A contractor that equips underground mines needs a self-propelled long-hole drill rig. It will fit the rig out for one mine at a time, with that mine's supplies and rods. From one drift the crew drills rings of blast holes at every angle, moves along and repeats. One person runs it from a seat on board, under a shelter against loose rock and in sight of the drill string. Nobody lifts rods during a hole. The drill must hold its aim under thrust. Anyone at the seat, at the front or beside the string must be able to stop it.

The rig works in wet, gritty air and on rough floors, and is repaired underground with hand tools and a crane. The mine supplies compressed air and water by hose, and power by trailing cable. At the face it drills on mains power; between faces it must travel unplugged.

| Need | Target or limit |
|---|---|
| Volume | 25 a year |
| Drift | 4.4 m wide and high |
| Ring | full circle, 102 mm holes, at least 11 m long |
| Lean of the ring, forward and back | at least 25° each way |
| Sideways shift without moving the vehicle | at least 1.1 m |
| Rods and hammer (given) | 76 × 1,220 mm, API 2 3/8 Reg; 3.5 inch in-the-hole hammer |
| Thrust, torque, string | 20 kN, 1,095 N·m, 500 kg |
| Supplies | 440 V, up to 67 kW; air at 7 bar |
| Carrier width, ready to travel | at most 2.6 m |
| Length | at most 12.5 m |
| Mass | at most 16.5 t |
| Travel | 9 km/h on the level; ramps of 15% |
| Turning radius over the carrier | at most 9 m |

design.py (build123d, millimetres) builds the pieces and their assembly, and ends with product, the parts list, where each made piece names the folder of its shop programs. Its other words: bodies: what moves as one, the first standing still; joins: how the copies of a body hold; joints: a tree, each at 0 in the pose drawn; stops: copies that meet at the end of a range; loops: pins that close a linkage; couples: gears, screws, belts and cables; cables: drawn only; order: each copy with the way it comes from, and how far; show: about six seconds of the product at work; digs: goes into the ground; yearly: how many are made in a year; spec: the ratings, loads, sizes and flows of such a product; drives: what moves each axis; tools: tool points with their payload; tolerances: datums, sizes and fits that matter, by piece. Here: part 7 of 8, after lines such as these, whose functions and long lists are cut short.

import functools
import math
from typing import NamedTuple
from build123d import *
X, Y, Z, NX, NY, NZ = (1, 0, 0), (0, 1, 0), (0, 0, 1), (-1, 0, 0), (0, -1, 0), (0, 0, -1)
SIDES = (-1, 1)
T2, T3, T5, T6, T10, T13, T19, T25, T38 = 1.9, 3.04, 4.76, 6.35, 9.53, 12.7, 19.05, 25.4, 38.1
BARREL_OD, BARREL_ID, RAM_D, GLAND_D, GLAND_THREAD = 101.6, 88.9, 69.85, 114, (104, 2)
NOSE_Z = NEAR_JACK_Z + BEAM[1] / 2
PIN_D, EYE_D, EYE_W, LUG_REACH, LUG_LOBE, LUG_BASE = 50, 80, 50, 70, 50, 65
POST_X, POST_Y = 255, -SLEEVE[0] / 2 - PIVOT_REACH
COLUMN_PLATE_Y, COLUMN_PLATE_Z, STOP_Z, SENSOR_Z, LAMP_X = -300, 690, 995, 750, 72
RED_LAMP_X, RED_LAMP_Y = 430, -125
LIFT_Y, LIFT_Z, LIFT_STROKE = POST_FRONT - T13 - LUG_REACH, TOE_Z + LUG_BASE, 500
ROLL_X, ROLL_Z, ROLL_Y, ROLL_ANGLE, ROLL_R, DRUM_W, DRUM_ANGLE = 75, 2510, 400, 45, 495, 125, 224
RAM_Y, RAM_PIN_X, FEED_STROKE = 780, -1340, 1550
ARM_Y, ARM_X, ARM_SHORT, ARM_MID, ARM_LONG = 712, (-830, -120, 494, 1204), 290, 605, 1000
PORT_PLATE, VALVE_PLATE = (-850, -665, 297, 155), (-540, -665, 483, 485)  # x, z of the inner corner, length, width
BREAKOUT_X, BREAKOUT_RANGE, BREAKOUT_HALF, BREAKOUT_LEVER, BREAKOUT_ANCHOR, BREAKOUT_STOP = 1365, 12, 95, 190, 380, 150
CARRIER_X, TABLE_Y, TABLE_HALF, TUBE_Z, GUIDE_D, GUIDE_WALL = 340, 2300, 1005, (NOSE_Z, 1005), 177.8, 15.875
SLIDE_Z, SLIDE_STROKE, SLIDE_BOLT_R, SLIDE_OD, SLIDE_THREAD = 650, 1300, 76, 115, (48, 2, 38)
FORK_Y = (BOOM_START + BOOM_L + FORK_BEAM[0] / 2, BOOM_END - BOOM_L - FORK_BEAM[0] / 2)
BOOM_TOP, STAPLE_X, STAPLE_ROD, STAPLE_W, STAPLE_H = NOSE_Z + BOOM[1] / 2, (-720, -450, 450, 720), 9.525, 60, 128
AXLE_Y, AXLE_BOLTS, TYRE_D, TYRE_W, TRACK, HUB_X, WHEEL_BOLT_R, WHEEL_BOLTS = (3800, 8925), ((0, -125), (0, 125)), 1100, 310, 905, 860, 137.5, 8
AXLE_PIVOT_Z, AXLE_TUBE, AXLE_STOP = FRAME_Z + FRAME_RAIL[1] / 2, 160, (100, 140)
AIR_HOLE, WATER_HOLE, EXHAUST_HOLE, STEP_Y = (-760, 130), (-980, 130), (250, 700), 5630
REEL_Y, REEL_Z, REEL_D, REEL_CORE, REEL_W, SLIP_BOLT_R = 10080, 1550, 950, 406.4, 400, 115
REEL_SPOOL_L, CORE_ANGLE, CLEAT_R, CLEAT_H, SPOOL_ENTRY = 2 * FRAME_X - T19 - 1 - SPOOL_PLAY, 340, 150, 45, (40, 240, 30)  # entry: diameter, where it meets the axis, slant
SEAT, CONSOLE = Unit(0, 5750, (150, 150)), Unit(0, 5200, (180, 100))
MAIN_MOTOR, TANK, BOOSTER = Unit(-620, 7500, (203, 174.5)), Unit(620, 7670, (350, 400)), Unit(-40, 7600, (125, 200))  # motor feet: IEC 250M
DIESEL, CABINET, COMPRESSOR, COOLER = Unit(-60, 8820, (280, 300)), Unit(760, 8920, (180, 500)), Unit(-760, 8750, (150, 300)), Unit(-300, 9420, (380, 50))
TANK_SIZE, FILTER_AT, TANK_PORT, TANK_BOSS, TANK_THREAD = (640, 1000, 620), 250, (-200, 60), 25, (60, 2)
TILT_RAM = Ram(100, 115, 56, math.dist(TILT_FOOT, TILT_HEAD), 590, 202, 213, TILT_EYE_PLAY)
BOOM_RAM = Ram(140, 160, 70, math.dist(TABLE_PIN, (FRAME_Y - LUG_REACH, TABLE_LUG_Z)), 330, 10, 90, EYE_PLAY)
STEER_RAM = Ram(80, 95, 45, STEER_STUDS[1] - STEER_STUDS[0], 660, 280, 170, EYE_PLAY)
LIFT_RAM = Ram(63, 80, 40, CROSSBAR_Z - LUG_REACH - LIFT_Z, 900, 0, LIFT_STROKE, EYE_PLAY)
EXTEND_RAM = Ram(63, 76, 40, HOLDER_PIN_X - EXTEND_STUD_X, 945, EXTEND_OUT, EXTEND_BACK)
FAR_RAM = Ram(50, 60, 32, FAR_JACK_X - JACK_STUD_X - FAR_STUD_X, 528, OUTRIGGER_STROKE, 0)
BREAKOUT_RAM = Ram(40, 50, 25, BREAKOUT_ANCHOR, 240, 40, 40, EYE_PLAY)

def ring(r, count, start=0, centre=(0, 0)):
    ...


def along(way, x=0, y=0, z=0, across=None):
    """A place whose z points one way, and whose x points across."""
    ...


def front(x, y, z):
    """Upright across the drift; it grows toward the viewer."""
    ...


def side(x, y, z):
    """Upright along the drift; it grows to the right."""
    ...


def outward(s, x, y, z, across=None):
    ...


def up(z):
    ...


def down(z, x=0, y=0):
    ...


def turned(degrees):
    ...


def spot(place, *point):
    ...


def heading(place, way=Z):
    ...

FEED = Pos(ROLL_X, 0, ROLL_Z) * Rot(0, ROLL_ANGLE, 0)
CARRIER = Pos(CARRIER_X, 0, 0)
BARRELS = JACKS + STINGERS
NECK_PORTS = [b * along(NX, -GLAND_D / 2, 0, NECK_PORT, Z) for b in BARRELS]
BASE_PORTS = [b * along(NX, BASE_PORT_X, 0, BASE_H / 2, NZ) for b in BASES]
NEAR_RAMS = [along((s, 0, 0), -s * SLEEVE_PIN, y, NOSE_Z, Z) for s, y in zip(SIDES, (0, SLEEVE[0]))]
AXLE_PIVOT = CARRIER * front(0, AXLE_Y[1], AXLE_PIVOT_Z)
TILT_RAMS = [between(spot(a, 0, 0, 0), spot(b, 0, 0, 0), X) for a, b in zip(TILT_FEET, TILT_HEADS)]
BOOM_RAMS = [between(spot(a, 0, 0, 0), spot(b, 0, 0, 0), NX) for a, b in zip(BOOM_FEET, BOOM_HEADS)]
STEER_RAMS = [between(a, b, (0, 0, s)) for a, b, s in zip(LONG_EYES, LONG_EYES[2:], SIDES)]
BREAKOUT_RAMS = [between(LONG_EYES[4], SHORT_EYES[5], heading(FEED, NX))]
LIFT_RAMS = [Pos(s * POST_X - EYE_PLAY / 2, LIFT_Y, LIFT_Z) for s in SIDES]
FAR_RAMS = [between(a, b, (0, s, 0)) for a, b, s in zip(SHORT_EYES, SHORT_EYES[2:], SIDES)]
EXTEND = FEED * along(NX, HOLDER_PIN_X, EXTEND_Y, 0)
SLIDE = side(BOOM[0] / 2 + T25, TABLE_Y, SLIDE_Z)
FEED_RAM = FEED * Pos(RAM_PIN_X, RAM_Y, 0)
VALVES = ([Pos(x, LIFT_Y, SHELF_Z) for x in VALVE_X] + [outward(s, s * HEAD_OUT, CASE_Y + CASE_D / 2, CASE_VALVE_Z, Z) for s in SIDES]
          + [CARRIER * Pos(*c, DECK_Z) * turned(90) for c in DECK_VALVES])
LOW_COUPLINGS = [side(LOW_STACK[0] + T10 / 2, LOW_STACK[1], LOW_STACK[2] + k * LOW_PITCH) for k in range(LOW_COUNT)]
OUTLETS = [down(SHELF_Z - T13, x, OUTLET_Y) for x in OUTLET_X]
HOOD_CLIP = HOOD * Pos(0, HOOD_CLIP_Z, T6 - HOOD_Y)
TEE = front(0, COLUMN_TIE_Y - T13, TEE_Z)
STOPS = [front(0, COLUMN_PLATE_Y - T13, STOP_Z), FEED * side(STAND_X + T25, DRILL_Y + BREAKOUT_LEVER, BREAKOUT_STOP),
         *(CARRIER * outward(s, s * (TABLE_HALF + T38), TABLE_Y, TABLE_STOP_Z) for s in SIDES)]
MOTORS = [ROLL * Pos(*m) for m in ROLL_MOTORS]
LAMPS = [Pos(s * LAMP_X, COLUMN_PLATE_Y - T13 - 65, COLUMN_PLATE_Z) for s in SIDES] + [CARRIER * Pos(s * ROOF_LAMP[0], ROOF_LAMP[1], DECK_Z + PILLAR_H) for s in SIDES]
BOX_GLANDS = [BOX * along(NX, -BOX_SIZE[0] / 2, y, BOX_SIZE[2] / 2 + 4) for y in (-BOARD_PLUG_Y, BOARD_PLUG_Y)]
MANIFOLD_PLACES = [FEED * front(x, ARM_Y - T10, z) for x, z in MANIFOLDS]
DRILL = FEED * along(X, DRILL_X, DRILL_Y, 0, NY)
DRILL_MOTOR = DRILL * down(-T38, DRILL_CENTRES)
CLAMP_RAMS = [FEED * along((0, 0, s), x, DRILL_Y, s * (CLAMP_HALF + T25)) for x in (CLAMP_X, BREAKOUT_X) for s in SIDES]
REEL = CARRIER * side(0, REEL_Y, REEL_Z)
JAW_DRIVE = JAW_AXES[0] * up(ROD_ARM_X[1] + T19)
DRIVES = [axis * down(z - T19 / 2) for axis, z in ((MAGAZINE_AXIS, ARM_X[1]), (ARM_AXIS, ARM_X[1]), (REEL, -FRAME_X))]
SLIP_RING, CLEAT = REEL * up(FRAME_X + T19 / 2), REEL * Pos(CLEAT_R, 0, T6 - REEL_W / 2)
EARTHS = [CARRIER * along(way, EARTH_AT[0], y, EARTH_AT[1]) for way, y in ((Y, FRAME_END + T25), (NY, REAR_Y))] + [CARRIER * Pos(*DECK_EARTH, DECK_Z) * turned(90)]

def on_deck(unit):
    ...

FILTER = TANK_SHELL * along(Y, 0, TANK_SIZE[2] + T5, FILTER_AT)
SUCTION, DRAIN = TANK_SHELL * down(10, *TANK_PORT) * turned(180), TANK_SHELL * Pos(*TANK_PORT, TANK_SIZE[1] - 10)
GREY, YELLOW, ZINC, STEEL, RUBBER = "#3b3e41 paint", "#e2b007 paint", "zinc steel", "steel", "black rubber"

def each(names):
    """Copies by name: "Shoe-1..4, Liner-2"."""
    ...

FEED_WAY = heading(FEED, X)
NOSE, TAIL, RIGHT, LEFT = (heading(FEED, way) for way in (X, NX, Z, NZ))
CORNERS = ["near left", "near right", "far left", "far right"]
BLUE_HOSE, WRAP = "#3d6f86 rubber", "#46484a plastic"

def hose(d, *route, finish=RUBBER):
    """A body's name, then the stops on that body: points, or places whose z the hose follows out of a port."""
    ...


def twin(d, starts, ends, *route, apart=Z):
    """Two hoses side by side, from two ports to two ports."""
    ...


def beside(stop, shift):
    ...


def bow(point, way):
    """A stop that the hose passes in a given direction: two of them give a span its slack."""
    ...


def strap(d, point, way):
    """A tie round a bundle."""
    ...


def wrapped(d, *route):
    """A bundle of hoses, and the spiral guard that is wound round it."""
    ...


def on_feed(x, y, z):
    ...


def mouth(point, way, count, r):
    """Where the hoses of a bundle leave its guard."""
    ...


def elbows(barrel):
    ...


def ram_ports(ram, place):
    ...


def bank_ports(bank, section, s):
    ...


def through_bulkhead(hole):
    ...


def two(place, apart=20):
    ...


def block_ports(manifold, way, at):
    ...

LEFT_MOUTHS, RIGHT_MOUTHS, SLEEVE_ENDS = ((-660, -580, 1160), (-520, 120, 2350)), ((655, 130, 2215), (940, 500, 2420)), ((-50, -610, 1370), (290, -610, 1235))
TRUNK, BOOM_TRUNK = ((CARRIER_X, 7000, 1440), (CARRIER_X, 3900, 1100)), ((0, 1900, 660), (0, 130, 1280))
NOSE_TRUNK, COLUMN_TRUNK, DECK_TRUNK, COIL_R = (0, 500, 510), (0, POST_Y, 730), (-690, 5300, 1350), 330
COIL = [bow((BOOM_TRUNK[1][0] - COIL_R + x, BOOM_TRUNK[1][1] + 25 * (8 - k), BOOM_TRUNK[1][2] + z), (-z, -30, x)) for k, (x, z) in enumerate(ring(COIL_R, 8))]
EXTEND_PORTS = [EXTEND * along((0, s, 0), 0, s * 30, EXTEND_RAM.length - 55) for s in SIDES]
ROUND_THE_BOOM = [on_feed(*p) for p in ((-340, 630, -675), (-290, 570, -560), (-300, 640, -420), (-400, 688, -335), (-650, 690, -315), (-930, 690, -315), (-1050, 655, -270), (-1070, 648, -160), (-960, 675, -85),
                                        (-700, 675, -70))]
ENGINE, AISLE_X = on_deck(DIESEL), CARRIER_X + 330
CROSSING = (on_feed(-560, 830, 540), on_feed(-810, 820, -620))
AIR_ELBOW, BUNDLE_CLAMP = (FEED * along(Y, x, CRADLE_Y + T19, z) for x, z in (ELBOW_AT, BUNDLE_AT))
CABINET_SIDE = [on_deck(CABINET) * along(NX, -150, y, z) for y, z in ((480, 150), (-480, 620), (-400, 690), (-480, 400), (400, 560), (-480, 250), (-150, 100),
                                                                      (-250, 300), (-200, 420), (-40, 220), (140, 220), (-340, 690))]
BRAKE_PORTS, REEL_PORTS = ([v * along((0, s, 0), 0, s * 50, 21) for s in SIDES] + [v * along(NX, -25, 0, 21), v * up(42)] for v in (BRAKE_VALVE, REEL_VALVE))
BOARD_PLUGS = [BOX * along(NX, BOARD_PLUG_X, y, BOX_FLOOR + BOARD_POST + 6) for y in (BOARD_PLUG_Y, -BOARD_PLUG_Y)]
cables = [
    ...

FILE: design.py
    *(hose(8, "head", VALVES[k] * Pos(s * 100, 0, 165), (s * 340, -400, 1990), (s * 375, -300, 1800), (s * 380, -370, 1500), (s * 430, -390, 1420), (s * 620, -330, 1380), VALVES[k + 2] * Pos(100, 0, 165))
      for k, s in enumerate(SIDES)),
    # the head: hoses along the hood, over the cover and across the front, and the ties on the bundles
    hose(32, "head", MOTORS[1] * turned(135) * along(X, 52, 0, 340, Z), (-480, 20, 2400), (-400, 10, 2510), (-130, 30, 2680), HOOD_CLIP * along(X, 0, 0, 22), (315, 30, 2670), (490, 25, 2540), (615, 10, 2400),
         MOTORS[0] * turned(45) * along(X, 52, 0, 340, Z)),  # leak oil of the roll motors
    hose(22, "head", LEFT_MOUTHS[1], (-450, 40, 2410), (-310, -40, 2410), (-185, -70, 2360), (80, -75, 2345), (345, -70, 2360), (480, -40, 2410), (590, 40, 2390), RIGHT_MOUTHS[0]),
    hose(34, "head", OUTLETS[1] * up(66), (-130, -560, 1480), (-50, -570, 1265), (115, -625, 1085), (285, -600, 1010), (420, -545, 985), (470, -420, 960), VALVES[3] * along(NX, -119, -20, 30)),
    hose(8, "head", (490, -605, 1150), (525, -540, 970), (590, -500, 880), (600, -480, 940), (520, -480, 980), (480, -420, 975), VALVES[3] * along(NX, -119, 0, 110)),
    *twin(16, two(LOW_COUPLINGS[7] * along(NX, -14, 0, 30, Z), 9), bank_ports(2, 0, -1), "head", (-370, -640, 1400), (-385, -650, 1230), (-425, -610, 960), (-480, -520, 930), (-480, -450, 1030), apart=X),
    strap(110, (-315, 110, 2460), (1, 0, 0.5)), strap(125, LEFT_MOUTHS[0], (0, 0.4, 1)), strap(130, RIGHT_MOUTHS[0], (-0.3, 0, 1)), strap(130, RIGHT_MOUTHS[1], (-0.5, 0, 0.85)),
    strap(64, (-120, -615, 1742), (1, 0, -0.2)),
    # to the cradle: rotation, drill feed and air
    *(hose(28, "head", p, "cradle", BUNDLE_CLAMP * along(X, 0, c[0], 70 + c[1]), on_feed(20 + c[0], 1010 + c[1], 540 + c[0]), *way, port) for p, c, way, port in zip(
        mouth(RIGHT_MOUTHS[1], (-0.55, 0.05, 0.83), 7, 42), ring(24, 4, 45),
        ([on_feed(-520, 1010, 330)], [on_feed(-540, 975, 360)], [on_feed(-500, 945, 400), on_feed(-870, 960, 190)], [on_feed(-520, 915, 450), on_feed(-920, 970, 210)]),
        (*two(DRILL_MOTOR * along(Y, 0, 42, 170), 22), *(FEED * along(Y, x, RAM_Y + BARREL_OD / 2, 0) for x in (-890, -940))))),
    hose(7, "head", RIGHT_MOUTHS[1], "cradle", BUNDLE_CLAMP * along(X, 0, 0, 70), on_feed(20, 1010, 540), on_feed(-500, 1040, 300), DRILL_MOTOR * along(Y, 0, 42, 110)),
    hose(50, "head", BOOM_TRUNK[1], (100, 180, 1400), (300, 255, 1600), (520, 270, 1780), (730, 250, 1595), (870, 125, 1230), (1035, 60, 885), (1170, 110, 905), (1195, 165, 1115), (1015, 220, 1480), (885, 330, 1925), (800, 470, 2250),
         "cradle", (620, 640, 2720), AIR_ELBOW * Pos(0, -156, 40) * along((1, 0.25, 0), across=Z) * up(130), finish=BLUE_HOSE),
    hose(46, "cradle", AIR_ELBOW * along(NX, -42, 0, 40), on_feed(-480, 990, 560), on_feed(-650, 1090, 360), DRILL * along(NY, 0, -60, -120), finish="#8fa0a6 rubber"),
    # to the feed: oil and 24 V + CAN go round the tail to the solenoid blocks, and the working lines come back the same way
    *(hose(d, "head", p, "feed", on_feed(400, 700, 580 + 28 * k), on_feed(0, 810, 530 + 28 * k), (Vector(CROSSING[0]) + (0, 15 * k - 15, 0))) for k, (d, p) in enumerate(zip((25, 25, 8), mouth(RIGHT_MOUTHS[1], (-0.55, 0.05, 0.83), 7, 42)[4:]))),
    hose(38, "feed", CROSSING[0], on_feed(-860, 850, 560), on_feed(-1150, 890, 430), on_feed(-1290, 930, 170), on_feed(-1150, 940, -150), on_feed(-850, 945, -215), on_feed(-660, 945, -270)),
    *wrapped(58, "feed", on_feed(-660, 945, -270), on_feed(-790, 910, -355), on_feed(-875, 860, -475), CROSSING[1]),
    *(hose(20, "feed", CROSSING[1], on_feed(-790 - 18 * k, 800 + 10 * k, -810), on_feed(-770 - 18 * k, 700 + 6 * k, -960 - 10 * k), on_feed(-610, 660, -1050 - 20 * k), on_feed(-450 + 20 * k, 645, -980 - 20 * k),
           MANIFOLD_PLACES[k % 2] * along(NX, -25, 15 * (k // 2) - 8, 21)) for k in range(4)),
    hose(7, "feed", CROSSING[1], on_feed(-860, 860, -860), BOX_GLANDS[0] * up(45), BOX_GLANDS[0] * up(-15), BOARD_PLUGS[1]),
    hose(7, "feed", BOARD_PLUGS[0], BOX_GLANDS[1] * up(-15), BOX_GLANDS[1] * up(45), on_feed(-820, 690, -900), on_feed(-580, 640, -860), MANIFOLD_PLACES[0] * up(42)),
    hose(7, "feed", MANIFOLD_PLACES[0] * Pos(14, 0, 42), on_feed(-350, 620, -900), MANIFOLD_PLACES[1] * up(42)),
    hose(7, "feed", DRIVES[0] * along(NX, -50, 0, 100), on_feed(-330, 930, -830), on_feed(-650, 900, -740), CROSSING[1]),
    hose(7, "feed", DRIVES[1] * along(NX, -50, 0, 100), on_feed(-300, 1200, -520), on_feed(-560, 960, -640), CROSSING[1]),
    hose(7, "feed", FEED_RAM * along(NZ, 0, 0, -EYE_D / 2), on_feed(-1200, 790, -100), on_feed(-1130, 880, -130), on_feed(-1000, 943, -190)),
    hose(7, "feed", MANIFOLD_PLACES[0] * along(Y, 0, 50, 34), *(beside(p, Vector(LEFT) * 19) for p in ROUND_THE_BOOM[:-1]), on_feed(-640, 690, -20), EXTEND * along(Z, 0, 0, EXTEND_RAM.length + EYE_D / 2)),
    hose(8, "feed", CROSSING[0], on_feed(-200, 830, 630), on_feed(800, 835, 600), on_feed(1200, 840, 500), on_feed(1480, 845, 470), on_feed(1540, 1100, 330), STOPS[1] * along(NX, -36, 0, 26)),
    hose(12, "feed", FEED * along(X, VALVE_PLATE[0] + 14, ARM_Y + 85, VALVE_PLATE[1] - 255), on_feed(-430, 780, -930), on_feed(-385, 707, -935), on_feed(-350, 650, -960), MANIFOLD_PLACES[1] * along(NX, -25, -25, 30)),
    *twin(14, block_ports(0, Y, -10), elbows(4), "feed", on_feed(-520, 660, -680), on_feed(-645, 630, -735), "feed", apart=Y),
    *twin(14, block_ports(0, X, 30), elbows(5), "feed", on_feed(-250, 665, -720), on_feed(200, 670, -690), on_feed(560, 660, -680), "feed", apart=Y),
    *twin(14, [CROSSING[0]] * 2, elbows(6), "feed", on_feed(-485, 790, 425), on_feed(-535, 720, 330), "feed", apart=FEED_WAY),
    *twin(14, [CROSSING[0]] * 2, elbows(7), "feed", on_feed(-200, 800, 490), on_feed(405, 820, 440), on_feed(720, 760, 330), "feed", apart=Y),
    *twin(16, [CROSSING[0]] * 2, two(CLAMP_RAMS[1] * along(X, 52.5, 0, 100, Z), 30), "feed", on_feed(-200, 810, 600), on_feed(800, 825, 570), on_feed(1200, 838, 480), on_feed(1450, 835, 450), on_feed(1700, 900, 410), on_feed(1860, 1030, 320), "feed", apart=Y),
    *twin(16, block_ports(1, X, 25), two(CLAMP_RAMS[0] * along(NX, -52.5, 0, 100, Z), 30), "feed", on_feed(0, 670, -860), on_feed(600, 670, -740), on_feed(1250, 670, -720), on_feed(1480, 850, -600), on_feed(1560, 1060, -330), "feed", apart=Y),
    *twin(16, [on_feed(1250, 670, -720)] * 2, two(CLAMP_RAMS[2] * bow((0, 52.5, 100), Y), 15), "feed", bow(on_feed(1370, 760, -640), (0, 1, -0.4)), "breakout", on_feed(BREAKOUT_X, 930, -290), apart=FEED_WAY),
    *twin(16, [on_feed(1200, 838, 480)] * 2, two(CLAMP_RAMS[3] * bow((0, -52.5, 100), NY), 15), "feed", bow(on_feed(1365, 830, 420), heading(FEED, (0.3, -0.5, -1))), "breakout", bow(on_feed(BREAKOUT_X, 950, 270), Y), apart=FEED_WAY),
    *twin(10, [on_feed(1200, 838, 480)] * 2, ram_ports(BREAKOUT_RAM, BREAKOUT_RAMS[0]), "feed", on_feed(1380, 825, 420), bow(on_feed(1410, 950, 370), heading(FEED, (0, 1, 0.8))), "breakout barrel 1", on_feed(1280, 1300, 440), on_feed(1330, 1400, 310), apart=FEED_WAY),
    hose(14, "feed", on_feed(1400, 840, 470), on_feed(1530, 850, 505), on_feed(1705, 850, 445), on_feed(1835, 860, 270), on_feed(1850, 900, 60), on_feed(1860, 1000, -200), CLAMP_RAMS[0] * along(X, 52.5, 0, 100, Z)),
    hose(20, "feed", on_feed(1435, 850, 495), on_feed(1575, 850, 560), finish=ZINC),  # test coupling
    # the extension cylinder takes its oil through the rod, whose eye is on the feed
    *twin(14, block_ports(0, Y, 12), EXTEND_PORTS, "feed", *ROUND_THE_BOOM, apart=RIGHT),
    *twin(14, block_ports(1, NY, -10), two(DRIVES[0] * up(260)), "feed", on_feed(-300, 700, -1170), on_feed(-420, 950, -1150), on_feed(-520, 1100, -980), "feed", apart=FEED_WAY),
    *twin(14, block_ports(1, NY, 12), two(DRIVES[1] * up(220)), "feed", on_feed(-250, 700, -1180), on_feed(-360, 1000, -1170), on_feed(-480, 1330, -900), on_feed(-470, 1400, -520), "feed", apart=FEED_WAY),
    *twin(10, block_ports(1, X, -25), two(JAW_DRIVE * up(110), 12), "feed", on_feed(-210, 700, -1180), on_feed(-260, 950, -1120), on_feed(-260, 960, -600), on_feed(-120, 1020, -450), "rod arm", on_feed(40, 1290, -320),
          on_feed(500, 1320, -330), on_feed(950, 1290, -330), on_feed(1060, 1080, -370), apart=Y),
    # the trunk: pressure, return, air, 24 V + CAN and the stop circuit. It arches over the steering hinge and over the side slide, parts to go round both legs of the fork,
    # and hangs behind the head in one free turn of 2 m, which head lift and tilt draw tighter by 0.7 m at most
    hose(90, "rear frame", TRUNK[0], bow((300, 6820, 1530), (-0.1, -0.65, 0.75)), "front frame", bow((-540, 6000, 1450), (-0.2, -0.6, -0.78)), (-650, 5650, 1355), DECK_TRUNK, (-620, 4850, 1360), (-150, 4470, 1150),
         (200, 4200, 1045), bow(TRUNK[1], (0, -0.5, 0.87)), "boom", bow((-100, 2300, 1160), (-0.1, -0.9, -0.4)), (-100, 2120, 1000), (-80, 2040, 800), BOOM_TRUNK[0]),
    *(hose(48, "boom", BOOM_TRUNK[0], (s * 60, 1740, z + 30), (s * 230, 1590, z), *(bow((ROLL_X + s * x, FORK_Y[1], z), X) for x in STAPLE_X[2:]), (ROLL_X + s * reach, sum(FORK_Y) / 2, z),
           *(bow((ROLL_X + s * x, FORK_Y[0], z), X) for x in STAPLE_X[:1:-1]), (s * 190, 880, z + 10), (s * 50, 700, z), NOSE_TRUNK) for s in SIDES for reach, z in ((893, 480), (874, 527))),
    hose(90, "boom", NOSE_TRUNK, (0, 370, 800), "head", *COIL, bow(BOOM_TRUNK[1], NZ)),
    *twin(32, [BOOM_TRUNK[1]] * 2, [VALVES[k] * along((-s, 0, 0), -119 * s, 25, 85) for k, s in enumerate(SIDES)], "head", (0, 50, 1430), (0, -100, 1525), (0, -220, 1685), (0, -345, 1840), "head", apart=X),
    hose(10, "head", BOOM_TRUNK[1], (60, 40, 1430), (70, -100, 1540), (70, -200, 1700), (60, -280, 1980), VALVES[1] * Pos(-20, 0, 165)),
    # the pilot pipe that opens each lock valve
    *(hose(6, f"{CORNERS[k]} outrigger" if k < 4 else "feed", BASE_PORTS[k] * side(30, 0, 38), spot(b, -105, 0, 220), NECK_PORTS[k] * up(32), finish=ZINC) for k, b in enumerate(BARRELS)),
    # column and near outriggers
    hose(14, "boom", NOSE_TRUNK, (-40, 200, 475), (-70, -120, 475), bow((0, POST_Y, 470), (1, -0.3, 0.2)), "column", bow(COLUMN_TRUNK, (0.8, 0, -0.6))),
    hose(8, "column", COLUMN_TRUNK, (40, -275, 900), (60, -280, 1060), (50, -320, 1100), (10, -350, 1080), STOPS[0] * along(Y, 0, 36, 26)),
    hose(8, "column", COLUMN_TRUNK, (-40, -275, 900), (-60, -280, 1060), (-65, -320, 1100), (-80, -335, 1010), (-20, -340, 905), (-85, -350, 910), (-105, -340, 865), (-45, -335, 820), (25, -335, 825), (85, -335, 790),
         front(0, COLUMN_PLATE_Y - T13, SENSOR_Z) * along(X, 36, 0, 20)),
    hose(24, "column", (-10, -330, 925), (55, -330, 925), finish="brass"),  # plug
    *(hose(8, "column", COLUMN_TRUNK, (s * 50, -250, 650), (s * 70, -280, 605), LAMPS[k] * along(Y, 0, 25, -86)) for k, s in enumerate(SIDES)),
    *(hose(7, "boom", NOSE_TRUNK, (s * 120, 250, 460), (s * 380, 100, 460), (s * 470, -80, 470), (s * 450, -150, 430), front(s * RED_LAMP_X, RED_LAMP_Y - T10, NOSE_Z) * along(Y, 0, 52, 16)) for s in SIDES),
    # balance lines between the two lift cylinders
    *(hose(12, "column", TEE * outward(s, s * 65, 10, 30), (s * 92, -290, 1125), (s * 110, -380, 1115), LIFT_RAMS[k] * outward(-s, -s * LIFT_RAM.od / 2, 0, LIFT_RAM.end - 12)) for k, s in enumerate(SIDES)),
    hose(16, "column", *((s * x, LIFT_Y - ahead, z) for s, x, ahead, z in ((-1, 235, 36, 287), (-1, 215, 66, 215), (-1, 130, 50, 140), (0, 0, 35, 115), (1, 130, 50, 140), (1, 215, 66, 215), (1, 235, 36, 287)))),
    *(line for k, s in enumerate(SIDES) for line in twin(16, [NOSE_TRUNK] * 2, ram_ports(TILT_RAM, TILT_RAMS[k]), "boom", bow((s * 70, 490, 620), Z), f"tilt barrel {k + 1}", bow((s * 235, 500, 700), (s, 0, -0.6)), apart=Y)),
    *twin(12, [NOSE_TRUNK] * 2, two(NEAR_RAMS[0] * down(-22)), "boom", (90, 260, 460), (260, 50, 452), (430, 40, 455), (520, 30, 440), (500, 0, 350), apart=Y),
    *twin(12, [NOSE_TRUNK] * 2, two(NEAR_RAMS[1] * down(-22)), "boom", (-90, 260, 460), (-250, 60, 452), (-420, 140, 455), (-520, 220, 420), (-490, 205, 335), apart=Y),
    *wrapped(44, "boom", (-460, -30, 770), (-520, -70, 680), (-610, -130, 530), (-745, -140, 400)),
    *wrapped(44, "boom", (440, 60, 800), (500, 80, 690), (585, 70, 560), (730, 60, 450)),
    hose(30, "boom", NOSE_TRUNK, (-200, 370, 700), (-420, 160, 800), (-460, -30, 770)),
    hose(30, "boom", NOSE_TRUNK, (200, 370, 710), (410, 200, 850), (440, 60, 800)),
    *twin(14, [(-745, -140, 400)] * 2, elbows(0), "boom", "near left outrigger", (-900, -140, 400), (-1000, -130, 500), (-1090, -110, 560), "near left outrigger"),
    *twin(14, [(730, 60, 450)] * 2, elbows(1), "boom", "near right outrigger", (860, 65, 440), (960, 75, 510), (1050, 95, 560), "near right outrigger"),
    # carrier
    *(hose(25, "front frame", DECK_TRUNK, bank_ports(bank, section, 1)[0]) for bank, section in ((4, 5), (5, 0))),
    *twin(14, bank_ports(4, 0, -1), elbows(2), "front frame", (-400, 4780, 1390), (-230, 4400, 1080), (-220, 3500, 1000), bow((-520, 3245, 950), (-1, 0, 0.5)), "far left outrigger", (-850, 3240, 850), (-1130, 3240, 720)),
    *twin(14, bank_ports(4, 1, -1), elbows(3), "front frame", (-370, 4820, 1370), (100, 4450, 1130), (560, 3700, 1040), bow((900, 3280, 1040), (1, -0.2, 0.4)), "far right outrigger", (1450, 3240, 850), (1810, 3240, 720)),
    *twin(12, bank_ports(4, 2, -1), ram_ports(FAR_RAM, FAR_RAMS[0]), "front frame", (-370, 4820, 1420), (-170, 4400, 1090), (-170, 3500, 1000), (-300, 3150, 960), (-320, 2970, 860)),
    *twin(12, bank_ports(4, 2, 1), ram_ports(FAR_RAM, FAR_RAMS[1]), "front frame", (-600, 4900, 1480), (60, 4420, 1180), (520, 3500, 1070), (720, 3140, 1020), (980, 2970, 860)),
    *(line for k, s in enumerate(SIDES) for line in twin(16, bank_ports(4, 3, s), ram_ports(BOOM_RAM, BOOM_RAMS[k]), "front frame", (-520 - s * 90, 4900, 1500), (-380, 4680, 1300), (CARRIER_X + s * 430, 3950, 1060),
                                                         (CARRIER_X + s * 480, 3360, 860), bow((CARRIER_X + s * 480, 3280, 450), (0, 0.3, -1)), f"boom barrel {k + 1}", (CARRIER_X + s * 330, 3000, 150), apart=X)),
    *twin(14, [BOOM_TRUNK[0]] * 2, [SLIDE * along(NX, -SLIDE_OD / 2, 0, z) for z in (-210, -145)], "boom", (0, 2060, 665), apart=X),
    hose(7, "boom", BOOM_TRUNK[0], (0, 2060, 690), SLIDE * along(NX, -SLIDE_OD / 2, 0, -178)),
    # the stop buttons on the table's cheeks
    *(hose(8, "front frame", TRUNK[1], (CARRIER_X + s * 280, 3500, 1080), (CARRIER_X + s * 450, 3220, 1060), (CARRIER_X + s * 760, 3040, 970), "table", (CARRIER_X + s * 980, 2880, 925),
           (CARRIER_X + s * 1075, 2780, 900), (CARRIER_X + s * 1068, 2580, 886), STOPS[2 + k] * along(X, 36, 0, 26)) for k, s in enumerate(SIDES)),
    *(line for k, s in enumerate(SIDES) for line in twin(14, bank_ports(5, 4 + k, -1), ram_ports(STEER_RAM, STEER_RAMS[k]), "front frame", (-400, 5850, 1380), (-370, 6140, 1340),
                                                         *[(0, 6125, 1050), (680, 6125, 1040)][:2 * k], bow((CARRIER_X + s * 480, 6180, 900), (s * 1.5, 0, -0.3)),
                                                         f"steering barrel {k + 1}", (CARRIER_X + s * 480, 6220, 650), apart=Y)),
    hose(14, "front frame", DECK_TRUNK, (-590, 5620, 1390), (-400, 5660, 1325), (100, 5440, 1330), on_deck(CONSOLE) * along(Y, 0, 70, 80)),
    *(hose(8, "front frame", on_deck(CONSOLE) * along((s, 0, 0), s * 120, 0, 80), (CARRIER_X + s * 450, 5090, 1360), (CARRIER_X + s * 570, 5030, 1520), (CARRIER_X + s * 580, 5020, 2100), (CARRIER_X + s * 570, 5020, 2660),
           (CARRIER_X + s * 480, 4960, 2790), LAMPS[2 + k] * along(Y, 0, 25, -115)) for k, s in enumerate(SIDES)),
    # the mains, from the floor over the bumper to the coil; from its inner end through cleat, slot and hollow shaft to the slip ring, and on to the cabinet
    hose(32, "rear frame", (CARRIER_X, 10950, 20), (CARRIER_X, 10690, 400), (CARRIER_X, 10600, 1050), REEL * along(NY, 416, 0, 0)),
    hose(32, "reel", CLEAT * along(NX, REEL_CORE / 2 + 16 - CLEAT_R, 0, CLEAT_H), CLEAT * along(X, -30, 0, CLEAT_H), CLEAT * Pos(-CLEAT_R, 0, CLEAT_H + 120), SLIP_RING * down(200)),
    hose(32, "rear frame", SLIP_RING * along(NX, -100, 0, 250), (830, 9750, 1480), (770, 9560, 1448), CABINET_SIDE[0]),
    # engine bay: power and control
    hose(32, "rear frame", CABINET_SIDE[1], (700, 8300, 1950), (200, 8000, 2000), on_deck(MAIN_MOTOR) * along(X, 120, 180, 540)),
    hose(14, "rear frame", CABINET_SIDE[2], (600, 8430, 2060), (0, 8420, 2050), (-330, 8700, 1900), on_deck(COMPRESSOR) * Pos(0, 180, 450)),
    hose(8, "rear frame", CABINET_SIDE[11], (600, 8460, 2070), (0, 8445, 2060), (-320, 8650, 1900), on_deck(COMPRESSOR) * Pos(0, 80, 450)),  # air valve
    hose(12, "rear frame", CABINET_SIDE[3], (650, 8250, 1660), (450, 7800, 1600), on_deck(BOOSTER) * Pos(0, -150, 240)),
    hose(10, "rear frame", CABINET_SIDE[4], (650, 9380, 1890), on_deck(COOLER) * along(X, 350, 15, 590)),
    hose(16, "rear frame", CABINET_SIDE[5], (620, 8250, 1500), (520, 7700, 1400), (440, 7200, 1430), TRUNK[0]),
    hose(16, "rear frame", CABINET_SIDE[7], ENGINE * along(X, 220, -200, 250)),  # starter
    hose(16, "rear frame", ENGINE * along(X, 220, -100, 120), (740, 8730, 1360), EARTHS[2] * side(38, 0, 4.6)),  # engine earth
    hose(12, "rear frame", CABINET_SIDE[8], ENGINE * along(X, 220, -150, 420)),  # fuel solenoid, pump stroke, alternator and CAN
    hose(8, "rear frame", CABINET_SIDE[9], BRAKE_PORTS[3]),
    hose(8, "rear frame", CABINET_SIDE[10], REEL_PORTS[3]),
    hose(10, "rear frame", CABINET_SIDE[6], (790, 8730, 1350), EARTHS[2] * side(38, 0, 4.6)),
    hose(10, "rear frame", EARTHS[1] * side(38, 0, 4.6), (580, 6720, 1220), bow((CARRIER_X, 6700, 1330), (-0.5, -0.5, 0.7)), "front frame", bow((CARRIER_X, 6470, 1330), (0.5, -0.5, -0.7)), (580, 6450, 1220),
         EARTHS[0] * side(38, 0, 4.6)),
    # engine bay: oil, air, water and exhaust
    hose(60, "rear frame", SUCTION * side(70, 0, TANK_BOSS + 56), (350, 8230, 1390), (50, 8170, 1530), on_deck(MAIN_MOTOR) * along(X, 110, 640, 270)),
    hose(38, "rear frame", (600, 8238, 1368), (440, 8215, 1470), ENGINE * along(NY, 60, -500, 190)),  # the diesel's suction
    hose(34, "rear frame", on_deck(MAIN_MOTOR) * Pos(0, 640, 380), (-150, 8080, 1820), (80, 7700, 1630), (150, 7200, 1470), TRUNK[0]),
    hose(25, "rear frame", ENGINE * along(NY, -90, -500, 380), (140, 8000, 1670), (80, 7700, 1630)),  # auxiliary pump to the pressure line
    hose(38, "rear frame", TRUNK[0], (230, 7170, 1530), (130, 7570, 1750), (0, 8200, 1820), (-100, 8800, 1800), (-200, 9200, 1850), on_deck(COOLER) * along(NY, -310, -30, 620)),
    hose(25, "rear frame", ENGINE * Pos(0, -440, 470), (150, 8390, 1880), (-45, 8450, 1815)),  # the diesel's return
    hose(38, "rear frame", on_deck(COOLER) * along(X, 350, 15, 500), (735, 9200, 1855), (850, 8330, 2010), (1130, 8070, 2025), FILTER * up(TANK_BOSS) * along(X, 70, 0, 70)),
    hose(50, "rear frame", on_deck(COMPRESSOR) * along(NY, 0, -350, 200), (-140, 8260, 1360), (100, 8000, 1340), (120, 7400, 1360), TRUNK[0], finish=BLUE_HOSE),
    hose(50, "rear frame", (-700, 10800, 25), (-660, 10200, 600), through_bulkhead(AIR_HOLE), on_deck(COMPRESSOR) * along(Y, 0, 330, 200), finish=BLUE_HOSE),

    hose(25, "rear frame", (-800, 10800, 13), (-740, 10200, 600), through_bulkhead(WATER_HOLE), (-660, 8600, 1430), (-520, 8330, 1670), (-200, 8310, 1730), (100, 8150, 1610), on_deck(BOOSTER) * along(Y, 0, 320, 140)),
    hose(60, "rear frame", ENGINE * along(Y, 230, 250, 620), through_bulkhead(EXHAUST_HOLE), (680, 9800, 2100), finish=STEEL),
    hose(25, "rear frame", on_deck(BOOSTER) * along(NY, 0, -320, 140), TRUNK[0]),
    # tramming: drive and brake lines to both axles, and the reel's
    *twin(25, two(ENGINE * along(NY, 0, -500, 290), 60), two(CARRIER * along(Y, 0, AXLE_Y[0] + 480, TYRE_D / 2), 40), "rear frame", (480, 8100, 1550), (500, 7400, 1500), bow((450, 7000, 1480), (0, -1, 0.6)),
          "front frame", bow((450, 6200, 1330), (0, -0.4, -1)), (400, 6130, 900), (CARRIER_X, 5900, 600), (CARRIER_X, 4700, 550), apart=X),
    *twin(25, two(ENGINE * along(X, 220, 200, 150), 60), two(AXLE_PIVOT * along(NZ, 0, TYRE_D / 2 - AXLE_PIVOT_Z, -480), 40), "rear frame", (AISLE_X - 40, 9250, 1430), (590, 9540, 1420), (450, 9670, 1290),
          bow((CARRIER_X, 9700, 950), (0, 0.3, -1)), "rear axle", apart=X),
    hose(12, "rear frame", ENGINE * along(X, 220, 60, 60), BRAKE_PORTS[2]),
    hose(12, "rear frame", BRAKE_PORTS[0], (640, 8600, 1380), (560, 8100, 1530), (550, 7400, 1480), bow((500, 7000, 1470), (0, -1, 0.6)), "front frame", bow((500, 6200, 1330), (0, -0.4, -1)), (450, 6130, 900),
         (420, 5900, 600), (480, 4500, 560), CARRIER * along(Y, 140, AXLE_Y[0] + 125, TYRE_D / 2)),
    hose(12, "rear frame", BRAKE_PORTS[1], (AISLE_X + 20, 9030, 1350), (AISLE_X + 10, 9300, 1390), (640, 9540, 1395), (500, 9670, 1270), bow((420, 9710, 950), (0, 0.3, -1)), "rear axle",
         bow((480, 9450, 550), NY), CARRIER * along(Y, 140, AXLE_Y[1] + 125, TYRE_D / 2)),
    *twin(14, two(ENGINE * along(X, 220, 280, 280), 20), two(REEL_PORTS[2], 12), "rear frame", (AISLE_X - 30, 9080, 1430), apart=Y),
    *twin(14, two(REEL_PORTS[1], 12), two(DRIVES[2] * along(NX, -50, 0, 100, Z), 25), "rear frame", (720, 9300, 1430), (600, 9540, 1490), (330, 9585, 1520), (30, 9640, 1560), (-65, 9855, 1570)),
]


def put(names, *moves):
    """A step, with the way from its place outward: direction and distance of each straight move."""
    step = {"put": [names] if names.startswith("@") else each(names)}
    if len(moves) > 2:
        return step | {"path": [[far * part for part in way] for way, far in zip(moves[::2], moves[1::2])]}
    return step | dict(zip(("from", "travel"), moves))


def in_place(name, how):
    return {"put": [name], "in_place": how}


def group(name, *steps):
    return {"group": name, "steps": list(steps)}


order = [
    group("front frame",
          put("Front plate-1"), put("Front rail-1", Y, 20), put("Front rail-2", Y, 20), put("Frame gusset-1", Z, 740), put("Frame gusset-2", Z, 740), put("Hinge plate-1", Y, 20),
          put("Hinge gusset-1", Z, 630), put("Hinge gusset-2", Z, 630), put("Hinge shelf-1", Z, 620), put("Hinge shelf-2", Z, 410), put("Hinge shelf-3", Z, 280),
          put("Hinge shelf-4", Z, 70), put("Far sleeve-1", X, 1320), put("Pivot lug-5", NX, 840), put("Pivot lug-6", NX, 630), put("Pivot lug-7", X, 840), put("Pivot lug-8", X, 630),
          put("Pivot lug-9", NZ, 290), put("Pivot lug-10", NZ, 80), put("Pivot lug-11", Z, 280), put("Pivot lug-12", Z, 70), put("Eye lug-13", NX, 270), put("Eye lug-14", NX, 200),
          put("Eye lug-15", X, 270), put("Eye lug-16", X, 200), put("Long stud-1", NZ, 20), put("Long stud-2", NZ, 20), put("Short stud-1", NY, 270), put("Short stud-2", NY, 270),
          put("Axle pad-1", NZ, 30), put("Axle pad-2", NZ, 30), put("Bearer-1", X, 1450), put("Bearer-2", X, 1450), put("Driver deck-1", NY, 3070), put("Pillar-1", Z, 20),
          put("Pillar-2", Z, 20), put("Pillar-3", Z, 20), put("Pillar-4", Z, 20), put("Dash-1", Z, 1670), put("Step-1", NZ, 80), put("Roof rail-1", NX, 110), put("Roof rail-2", X, 110),
          put("Roof beam-1", NY, 110), put("Roof beam-2", Z, 110), put("Roof beam-3", Y, 110), put("Roof-1", Z, 130)),
    group("rear frame",
          put("Hinge plate-2"), put("Hinge tongue-1", NZ, 250), put("Hinge tongue-2", NZ, 120), put("Hinge tongue-3", Z, 240), put("Hinge tongue-4", Z, 110),
          put("Pivot boss-5", NZ, 190), put("Pivot boss-6", Z, 190), put("Rear rail-1", Y, 20), put("Rear rail-2", Y, 20), put("Hinge gusset-3", Z, 630), put("Hinge gusset-4", Z, 630),
          put("Hinge shelf-5", Z, 580), put("Hinge shelf-6", Z, 450), put("Hinge shelf-7", Z, 240), put("Hinge shelf-8", Z, 110), put("Long stud-3", NZ, 20), put("Long stud-4", NZ, 20),
          put("Axle stop-1", NZ, 20), put("Axle stop-2", NZ, 20), put("Axle hanger-1", Z, 240), put("Axle hanger-2", Z, 240), put("Bumper-1", Y, 20), put("Bearer-3", X, 1450),
          put("Bearer-4", X, 1450), put("Bearer-5", X, 1450), put("Pump deck-1", Y, 3120), put("Engine deck-1", Y, 1870), put("Bulkhead-1", Y, 3110), put("Spine-1", Y, 2610),
          put("Bulkhead-2", Y, 640), put("Reel stand-1", X, 710), put("Reel stand-2", X, 110)),
    group("tank",
          put("Tank shell-1"), put("Tank end-1", NY, 1010), put("Tank end-2", NY, 40), put("Tank baffle-1", NZ, 440), put("Tank floor-1", NZ, 20), put("Tank boss-1", Z, 20),
          put("Tank boss-2", Y, 50), put("Tank boss-3", NY, 50), put("Tank boss-4", X, 20), put("Hatch ring-1", Z, 20)),
    group("oil tank",
          put("@tank"), put("Return filter-1", Z, 320), put("Suction cock-1", Y, 50), put("Drain plug-1", NY, 50), put("Sight glass-1", X, 40), put("Hatch gasket-1", Z, 20),
          put("Hatch-1", Z, 20), put("Hatch bolt-1..8", Z, 40)),
    group("reel drum",
          put("Reel spool-1"), put("Reel flange-1", X, 510), put("Reel core-1", X, 500), put("Reel flange-2", X, 120)),
    group("cable reel",
          put("@reel drum"), put("Cable cleat-1", Y, 360), put("Cleat bolt-1", NX, 50), in_place("Trailing cable-1", "wound")),
    group("bonnet 1 weldment",
          put("Bonnet-1"), put("Bonnet rib-1", NY, 70), put("Bonnet rib-2", Y, 70), put("Moving leaf-1, Fixed leaf-1", Z, 20)),
    group("bonnet 1",
          put("@bonnet 1 weldment"), put("Gas spring tube-1, Gas spring rod-1, Gas spring stud-1, Gas spring stud-5", NY, 60), put("Gas spring bolt-1", Y, 20, NOSE, 240)),
    group("bonnet 2 weldment",
          put("Bonnet-2"), put("Bonnet rib-3", Y, 70), put("Bonnet rib-4", NY, 70), put("Moving leaf-2, Fixed leaf-2", Z, 20)),
    group("bonnet 2",
          put("@bonnet 2 weldment"), put("Gas spring tube-2, Gas spring rod-2, Gas spring stud-2, Gas spring stud-6", NY, 60), put("Gas spring bolt-2", Y, 20, LEFT, 240)),
    group("bonnet 3 weldment",
          put("Bonnet-3"), put("Bonnet rib-5", NY, 70), put("Bonnet rib-6", Y, 70), put("Moving leaf-3, Fixed leaf-3", Z, 20)),
    group("bonnet 3",
          put("@bonnet 3 weldment"), put("Gas spring tube-3, Gas spring rod-3, Gas spring stud-3, Gas spring stud-7", Y, 60), put("Gas spring bolt-3", NY, 20, NOSE, 240)),
    group("bonnet 4 weldment",
          put("Bonnet-4"), put("Bonnet rib-7", Y, 70), put("Bonnet rib-8", NY, 70), put("Moving leaf-4, Fixed leaf-4", Z, 20)),
    group("bonnet 4",
          put("@bonnet 4 weldment"), put("Gas spring tube-4, Gas spring rod-4, Gas spring stud-4, Gas spring stud-8", Y, 60), put("Gas spring bolt-4", NY, 20, LEFT, 240)),
    group("rear half",
          put("@rear frame"), put("Pivot bush-9", Z, 80, NX, 20), put("Pivot bush-10", NZ, 80), put("Pivot bush-11", NZ, 80, X, 20), put("Pivot bush-12", Z, 80),
          put("Grease nipple-5", X, 30), put("Grease nipple-6", NX, 30), put("Earth lug-2", NY, 250), put("Earth bolt-2", NY, 260), put("Earth lug-3", Z, 20),
          put("Earth bolt-3", Z, 40), put("Air grommet-1", Y, 140), put("Water grommet-1", Y, 40), put("Water booster-1", X, 1300), put("Unit bolt-5..8", Z, 300),
          put("Unit nut-5..8", NZ, 110), put("Oil cooler-1", X, 1810), put("Unit bolt-21..24", Z, 760), put("Unit nut-21..24", NZ, 110), put("Diesel-1", NX, 1390),
          put("Unit bolt-9..12", Z, 790), put("Unit nut-9", NZ, 90, NOSE, 1070), put("Unit nut-10", NZ, 90, NOSE, 1070), put("Unit nut-11", NZ, 30, NOSE, 90),
          put("Unit nut-12", NZ, 30, NOSE, 90), put("Pump set-1", Z, 20), put("Unit bolt-1", Z, 80, NX, 90), put("Unit bolt-2", Z, 80, NX, 90), put("Unit bolt-3", Z, 80, RIGHT, 1050),
          put("Unit bolt-4", Z, 80, RIGHT, 1050), put("Unit nut-1..4", NZ, 110), put("Compressor-1", Z, 20), put("Unit bolt-17..20", Z, 510), put("Unit nut-17..20", NZ, 110),
          put("Switch cabinet-1", Z, 20), put("Unit bolt-13..14", Z, 800), put("Unit bolt-15", Z, 80, X, 130), put("Unit bolt-16", Z, 800), put("Unit nut-13..16", NZ, 110),
          put("@oil tank", Z, 20), put("Tank bolt-1..4", Z, 60), put("Unit nut-33", NZ, 40, NOSE, 640), put("Unit nut-34", NZ, 40, NOSE, 640), put("Unit nut-35..36", NZ, 110),
          put("Brake valve-1", Z, 20), put("Reel valve-1", Z, 20), put("Engine valve screw-1..4", Z, 70), put("Rear axle-1, Wheel hub-3..4", NZ, 250),
          put("Pivot pin-7", NY, 300, NOSE, 540), put("Pivot nut-7", Y, 20, NOSE, 700), put("Rim-3, Tyre-3", NX, 320), put("Wheel bolt-17..24", NX, 250), put("Rim-4, Tyre-4", X, 320),
          put("Wheel bolt-25..32", X, 250), put("@bonnet 1", Z, 910), put("Bonnet bolt-1..3", Z, 40), put("Gas spring bolt-5", NY, 40), put("Latch base-1, Latch lever-1", NX, 30),
          put("@bonnet 2", Z, 910), put("Bonnet bolt-4..6", Z, 40), put("Gas spring bolt-6", NY, 40), put("Latch base-2, Latch lever-2", X, 30), put("@bonnet 3", Z, 910),
          put("Bonnet bolt-7..9", Z, 40), put("Gas spring bolt-7", Y, 40), put("Latch base-3, Latch lever-3", NX, 30), put("@bonnet 4", Z, 910), put("Bonnet bolt-10..12", Z, 40),
          put("Gas spring bolt-8", Y, 40), put("Latch base-4, Latch lever-4", X, 30), put("@cable reel", Z, 590), put("Slip ring-1, Slip ring shaft-1", X, 120),
          put("Drive screw-13..16", X, 340), put("Slip ring screw-1", Y, 30), put("Reel motor-1, Reel motor shaft-1", NX, 130), put("Drive screw-9..12", NX, 280),
          put("Spool pin-3", Y, 540)),
    group("far left beam",
          put("Outrigger beam-3"), put("Jack plate-3", NX, 20), put("Jack cheek-5", NY, 20), put("Jack cheek-6", Y, 20), put("Barrel seat-9..12", NX, 40), put("Jack cap-3", Z, 20), put("Short stud-3", NY, 20)),
    group("far left jack barrel",
          put("Jack tube-3"), put("Barrel neck-3", NZ, 20), put("Barrel base-3", Z, 30)),
    group("far left jack rod",
          put("Jack rod-3"), put("Piston-3", Z, 30), put("Piston washer-3", Z, 60), put("Rod end screw-3", Z, 100), in_place("Piston seal-3", "opened")),
    group("far left jack gland",
          put("Guide bush-3"), in_place("Rod seal-3", "opened"), in_place("Bush seal-3", "opened")),
    group("far left jack cap",
          put("Gland cap-3"), put("Rod wiper-3", Z, 100)),
    group("far left jack foot",
          put("Foot-3"), put("Foot rib-9", (0.70711, -0.70711, 0.0), 130), put("Foot rib-10", (0.70711, 0.70711, 0.0), 130), put("Foot rib-11", (-0.70711, 0.70711, 0.0), 130),
          put("Foot rib-12", (-0.70711, -0.70711, 0.0), 130)),
    group("far left jack",
          put("@far left jack barrel"), put("@far left jack rod", NZ, 240), put("@far left jack gland", NZ, 390), put("@far left jack cap", NZ, 390), put("Port elbow-3", NX, 30),
          put("Lock valve-3", NX, 40), put("@far left jack foot", NZ, 50), put("Foot screw-3", NZ, 160)),
    group("far left outrigger",
          put("@far left beam"), put("@far left jack", NZ, 550), put("Barrel clamp-5", NX, 130), put("Clamp screw-9..10", NX, 140), put("Barrel clamp-6", LEFT, 380),
          put("Clamp screw-11..12", NX, 140), put("Gland guard-3", NY, 20), put("Gland guard bolt-5..6", NY, 40)),
    group("far right beam",
          put("Outrigger beam-4"), put("Jack plate-4", X, 20), put("Jack cheek-7", Y, 20), put("Jack cheek-8", NY, 20), put("Barrel seat-13..16", X, 40), put("Jack cap-4", Z, 20), put("Short stud-4", NY, 20)),
    group("far right jack barrel",
          put("Jack tube-4"), put("Barrel neck-4", NZ, 20), put("Barrel base-4", Z, 30)),
    group("far right jack rod",
          put("Jack rod-4"), put("Piston-4", Z, 30), put("Piston washer-4", Z, 60), put("Rod end screw-4", Z, 100), in_place("Piston seal-4", "opened")),
    group("far right jack gland",
          put("Guide bush-4"), in_place("Rod seal-4", "opened"), in_place("Bush seal-4", "opened")),
    group("far right jack cap",
          put("Gland cap-4"), put("Rod wiper-4", Z, 100)),
    group("far right jack foot",
          put("Foot-4"), put("Foot rib-13", (-0.70711, 0.70711, 0.0), 130), put("Foot rib-14", (-0.70711, -0.70711, 0.0), 130), put("Foot rib-15", (0.70711, -0.70711, 0.0), 130),
          put("Foot rib-16", (0.70711, 0.70711, 0.0), 130)),
    group("far right jack",
          put("@far right jack barrel"), put("@far right jack rod", NZ, 240), put("@far right jack gland", NZ, 390), put("@far right jack cap", NZ, 390), put("Port elbow-4", X, 30),
          put("Lock valve-4", X, 40), put("@far right jack foot", NZ, 50), put("Foot screw-4", NZ, 160)),
    group("far right outrigger",
          put("@far right beam"), put("@far right jack", NZ, 550), put("Barrel clamp-7", X, 130), put("Clamp screw-13..14", X, 140), put("Barrel clamp-8", NOSE, 380),
          put("Clamp screw-15..16", X, 140), put("Gland guard-4", NY, 20), put("Gland guard bolt-7..8", NY, 40)),
    group("boom weldment",
          put("Near sleeve-1"), put("Near sleeve-2", NX, 820), put("Boom-1", Y, 20), put("Fork beam-1", Y, 20), put("Tilt anchor-2", NX, 700), put("Tilt anchor-1", NX, 630),
          put("Tilt anchor-3", X, 850), put("Tilt anchor-4", X, 780), put("Fork leg-1", NX, 100), put("Fork leg-2", X, 100), put("Fork beam-2", Y, 180), put("Boom-2", Y, 20),
          put("Fork tie-1", Z, 20), put("Fork tie-2", NZ, 20), put("Hose staple-1..8", Z, 20), put("Nose tie-1", Z, 20), put("Nose tie-2", NZ, 20), put("Pivot lug-1", NX, 290),
          put("Pivot lug-2", NX, 80), put("Pivot lug-3", X, 290), put("Pivot lug-4", X, 80), put("Lamp bracket-1", NY, 250), put("Lamp bracket-2", NY, 250),
          put("Carriage plate-1", NX, 80), put("Carriage plate-2", X, 80), put("Carriage web-1", Y, 310), put("Carriage boss-1", NX, 50), put("Carriage boss-2", NX, 50),
          put("Carriage boss-3", X, 50), put("Carriage boss-4", X, 50)),
    group("guide 1",
          put("Guide tube-1"), put("Tube plug-1", NX, 30), put("Tube plug-2", X, 30)),
    group("guide 2",
          put("Guide tube-2"), put("Tube plug-3", NX, 30), put("Tube plug-4", X, 30)),
    group("table beam",
          put("Table beam-1"), put("Table flange-1", NX, 20), put("Table flange-2", X, 20), put("Table arm-1", NZ, 160), put("Table arm-2", NZ, 160), put("Table arm-3", NZ, 160),
          put("Table arm-4", NZ, 160), put("Pivot boss-3", NX, 160), put("Pivot boss-4", X, 160)),
    group("table back",
          put("@table beam"), put("Pivot bush-5", X, 80, NZ, 20), put("Pivot bush-6", NX, 80), put("Pivot bush-7", NX, 80, Z, 20), put("Pivot bush-8", X, 80),
          put("Grease nipple-3..4", Z, 30)),
    group("near left beam",
          put("Outrigger beam-1"), put("Jack plate-1", NX, 20), put("Jack cheek-1", NY, 20), put("Jack cheek-2", Y, 20), put("Barrel seat-1..4", NX, 40), put("Jack cap-1", Z, 20)),
    group("near left jack barrel",
          put("Jack tube-1"), put("Barrel neck-1", NZ, 20), put("Barrel base-1", Z, 30)),
    group("near left jack rod",
          put("Jack rod-1"), put("Piston-1", Z, 30), put("Piston washer-1", Z, 60), put("Rod end screw-1", Z, 100), in_place("Piston seal-1", "opened")),
    group("near left jack gland",
          put("Guide bush-1"), in_place("Rod seal-1", "opened"), in_place("Bush seal-1", "opened")),
    group("near left jack cap",
          put("Gland cap-1"), put("Rod wiper-1", Z, 100)),
    group("near left jack foot",
          put("Foot-1"), put("Foot rib-1", (0.70711, -0.70711, 0.0), 130), put("Foot rib-2", (0.70711, 0.70711, 0.0), 130), put("Foot rib-3", (-0.70711, 0.70711, 0.0), 130),
          put("Foot rib-4", (-0.70711, -0.70711, 0.0), 130)),
    group("near left jack",
          put("@near left jack barrel"), put("@near left jack rod", NZ, 390), put("@near left jack gland", NZ, 240), put("@near left jack cap", NZ, 240), put("Port elbow-1", NX, 30),
          put("Lock valve-1", NX, 40), put("@near left jack foot", NZ, 50), put("Foot screw-1", NZ, 160)),
    group("near left outrigger",
          put("@near left beam"), put("@near left jack", NZ, 550), put("Barrel clamp-1", NX, 130), put("Clamp screw-1..2", NX, 140), put("Barrel clamp-2", LEFT, 520),
          put("Clamp screw-3..4", NX, 140), put("Gland guard-1", NY, 20), put("Gland guard bolt-1..2", NY, 40), put("Near outrigger barrel-1, Near outrigger rod-1", X, 820),
          put("Beam bolt-1", NY, 250), put("Outrigger nut-3", Y, 60)),
    group("near right beam",
          put("Outrigger beam-2"), put("Jack plate-2", X, 20), put("Jack cheek-3", Y, 30), put("Jack cheek-4", NY, 30), put("Barrel seat-5..8", X, 40), put("Jack cap-2", Z, 20)),
    group("near right jack barrel",
          put("Jack tube-2"), put("Barrel neck-2", NZ, 20), put("Barrel base-2", Z, 30)),
    group("near right jack rod",
          put("Jack rod-2"), put("Piston-2", Z, 30), put("Piston washer-2", Z, 60), put("Rod end screw-2", Z, 100), in_place("Piston seal-2", "opened")),
    group("near right jack gland",
          put("Guide bush-2"), in_place("Rod seal-2", "opened"), in_place("Bush seal-2", "opened")),
    group("near right jack cap",
          put("Gland cap-2"), put("Rod wiper-2", Z, 100)),
    group("near right jack foot",
          put("Foot-2"), put("Foot rib-5", (-0.70711, 0.70711, 0.0), 130), put("Foot rib-6", (-0.70711, -0.70711, 0.0), 130), put("Foot rib-7", (0.70711, -0.70711, 0.0), 130),
          put("Foot rib-8", (0.70711, 0.70711, 0.0), 130)),
    group("near right jack",
          put("@near right jack barrel"), put("@near right jack rod", NZ, 390), put("@near right jack gland", NZ, 240), put("@near right jack cap", NZ, 240), put("Port elbow-2", X, 30),
          put("Lock valve-2", X, 40), put("@near right jack foot", NZ, 50), put("Foot screw-2", NZ, 160)),
    group("near right outrigger",
          put("@near right beam"), put("@near right jack", NZ, 550), put("Barrel clamp-3", X, 130), put("Clamp screw-5..6", X, 140), put("Barrel clamp-4", NOSE, 520),
          put("Clamp screw-7..8", X, 140), put("Gland guard-2", NY, 30), put("Gland guard bolt-3..4", NY, 40), put("Near outrigger barrel-2, Near outrigger rod-2", NX, 820),
          put("Beam bolt-2", NY, 250), put("Outrigger nut-4", Y, 60)),
    group("carriage bush 1",
          put("Carriage bush-1"), put("Tube wiper-1", X, 20), put("Tube wiper-2", NX, 20)),
    group("carriage bush 2",
          put("Carriage bush-2"), put("Tube wiper-3", X, 20), put("Tube wiper-4", NX, 20)),
    group("carriage bush 3",
          put("Carriage bush-3"), put("Tube wiper-5", NX, 20), put("Tube wiper-6", X, 20)),
    group("carriage bush 4",
          put("Carriage bush-4"), put("Tube wiper-7", NX, 20), put("Tube wiper-8", X, 20)),
    group("boom and table",
          put("@boom weldment"), put("@carriage bush 1", NX, 120), put("@carriage bush 2", NX, 120), put("@carriage bush 3", X, 120), put("@carriage bush 4", X, 120),
          put("Grease nipple-8..11", NY, 20, Z, 20), put("@guide 1", X, 970), put("@guide 2", X, 970), put("Slide barrel-1, Slide rod-1", X, 1250),
          put("Slide barrel screw-1..4", X, 1290), put("Left table cheek-1", NX, 400), put("Plug bolt-1..8", NX, 80), put("@table back", Z, 920), put("Table bolt-1..10", NX, 90),
          put("Right table cheek-1", X, 80), put("Plug bolt-9..16", X, 80), put("Table bolt-11..20", X, 90), put("Slide nut-1", X, 60), put("Stop box-3, Stop button-3", NX, 30), put("Stop box-4, Stop button-4", X, 30), put("@near left outrigger", NX, 810),
          put("Sleeve bolt-1", Z, 260), put("Outrigger nut-1", NZ, 60), put("@near right outrigger", X, 810), put("Sleeve bolt-2", Z, 260), put("Outrigger nut-2", NZ, 60),
          put("Red lamp-1..2", NY, 250)),
    group("column weldment",
          put("Post-1"), put("Post foot-1", X, 200), put("Post foot-2", X, 40), put("Pivot boss-1", NX, 200), put("Toe plate-1", NY, 30), put("Eye lug-1", NX, 160),
          put("Eye lug-2", NX, 90), put("Post pad-1", Y, 20), put("Eye lug-9", NX, 160), put("Eye lug-10", NX, 90), put("Lift rail-1", Z, 1420), put("Column plate-1", NY, 60),
          put("Column tie-1", Y, 80), put("Post-2", Z, 860), put("Post foot-3", X, 200), put("Post foot-4", X, 40), put("Pivot boss-2", X, 200), put("Toe plate-2", NY, 30),
          put("Eye lug-3", X, 160), put("Eye lug-4", X, 90), put("Post pad-2", Y, 20), put("Eye lug-11", X, 160), put("Eye lug-12", X, 90), put("Lift rail-2", Z, 1420),
          put("Lamp shelf-1", Z, 630)),
    group("column",
          put("@column weldment"), put("Pivot bush-1", X, 80, NZ, 20), put("Pivot bush-2", NX, 80), put("Pivot bush-3", NX, 80, NZ, 20), put("Pivot bush-4", X, 90),
          put("Grease nipple-1..2", NZ, 30), put("Work lamp-1, Work lamp lens-1", NZ, 30), put("Work lamp-2, Work lamp lens-2", NZ, 30), put("Lamp nut-1..2", Z, 30),
          put("Tee block-1", NY, 130), put("Inclinometer-1", NY, 150), put("Stop box-1, Stop button-1", NY, 50)),
    group("cylinder guard 1",
          put("Cylinder guard-1"), put("Cylinder guard-2", NZ, 820)),
    group("cylinder guard 2",
          put("Cylinder guard-3"), put("Cylinder guard-4", NZ, 820)),
    group("head weldment",
          put("Head plate-1"), put("Neck cheek-1", X, 660), put("Neck cheek-2", X, 100), put("Neck deck-1", Z, 330), put("Top stack plate-1", X, 300), put("Stack tab-2", NY, 20),
          put("Roll plate-1", Y, 30), put("Gear guard-1", Y, 20), put("Lower gear guard-1", Y, 20), put("Pinion guard-1", Y, 20), put("Pinion guard-2", Y, 20),
          put("Pinion cap-1", Y, 20), put("Pinion cap-2", Y, 20), put("Hood-1", NY, 550), put("Hood lip-1", NY, 210), put("Hood horn-1", NZ, 80), put("Left head side-1", Z, 1530),
          put("Crossbar-1", X, 100), put("Right head side-1", Z, 1860), put("Eye lug-5", NY, 200), put("Eye lug-6", NY, 200), put("Eye lug-7", NY, 200), put("Eye lug-8", NY, 200),
          put("Valve shelf-1", Z, 20), put("Low stack plate-1", X, 840), put("Stack tab-1", NY, 20), put("Guard hoop-1", Y, 420), put("Guard hoop-2", NY, 80)),
    group("shoe 1",
          put("Shoe-1"), put("Liner-1", X, 60)),
    group("shoe 2",
          put("Shoe-2"), put("Liner-2", X, 60)),
    group("shoe 3",
          put("Shoe-3"), put("Liner-3", NX, 60)),
    group("shoe 4",
          put("Shoe-4"), put("Liner-4", NX, 60)),
    group("head",
          put("@head weldment"), put("@shoe 1", Z, 1520), put("Shoe screw-1", NY, 130, NZ, 80), put("Shoe screw-2", NY, 130, NZ, 190), put("@shoe 2", Z, 840),
          put("Shoe screw-3", NY, 130, NZ, 760), put("Shoe screw-4", NY, 130, NZ, 870), put("@shoe 3", Z, 1520), put("Shoe screw-5", NY, 130, NZ, 80),
          put("Shoe screw-6", NY, 130, NZ, 190), put("@shoe 4", Z, 840), put("Shoe screw-7", NY, 130, NZ, 760), put("Shoe screw-8", NY, 130, NZ, 870),
          put("Roll encoder-1", NY, 200, X, 40, NY, 490), put("Hose coupling-1..11", X, 100), put("Hose coupling-12", X, 80, NY, 280), put("Hose coupling-13", X, 80, NY, 280),
          put("Hose coupling-14", X, 80, NY, 280), put("Hose coupling-15", X, 80, NY, 280), put("Hose coupling-16", X, 80, NY, 280), put("Hose coupling-17", X, 80, NY, 100),
          put("Hose coupling-18", X, 80, NY, 100), put("Hose coupling-19..23", NZ, 100), put("Stack tab bolt-1..4", NY, 40), put("Hose clip-1", NY, 20), put("Valve bank-1", Z, 20),
          put("Valve screw-1..2", Z, 200), put("Valve bank-2", Z, 20), put("Valve screw-3..4", Z, 200), put("Valve bank-3", NX, 20), put("Valve screw-5..6", NX, 200),
          put("Valve bank-4", X, 20), put("Valve screw-7..8", X, 200)),
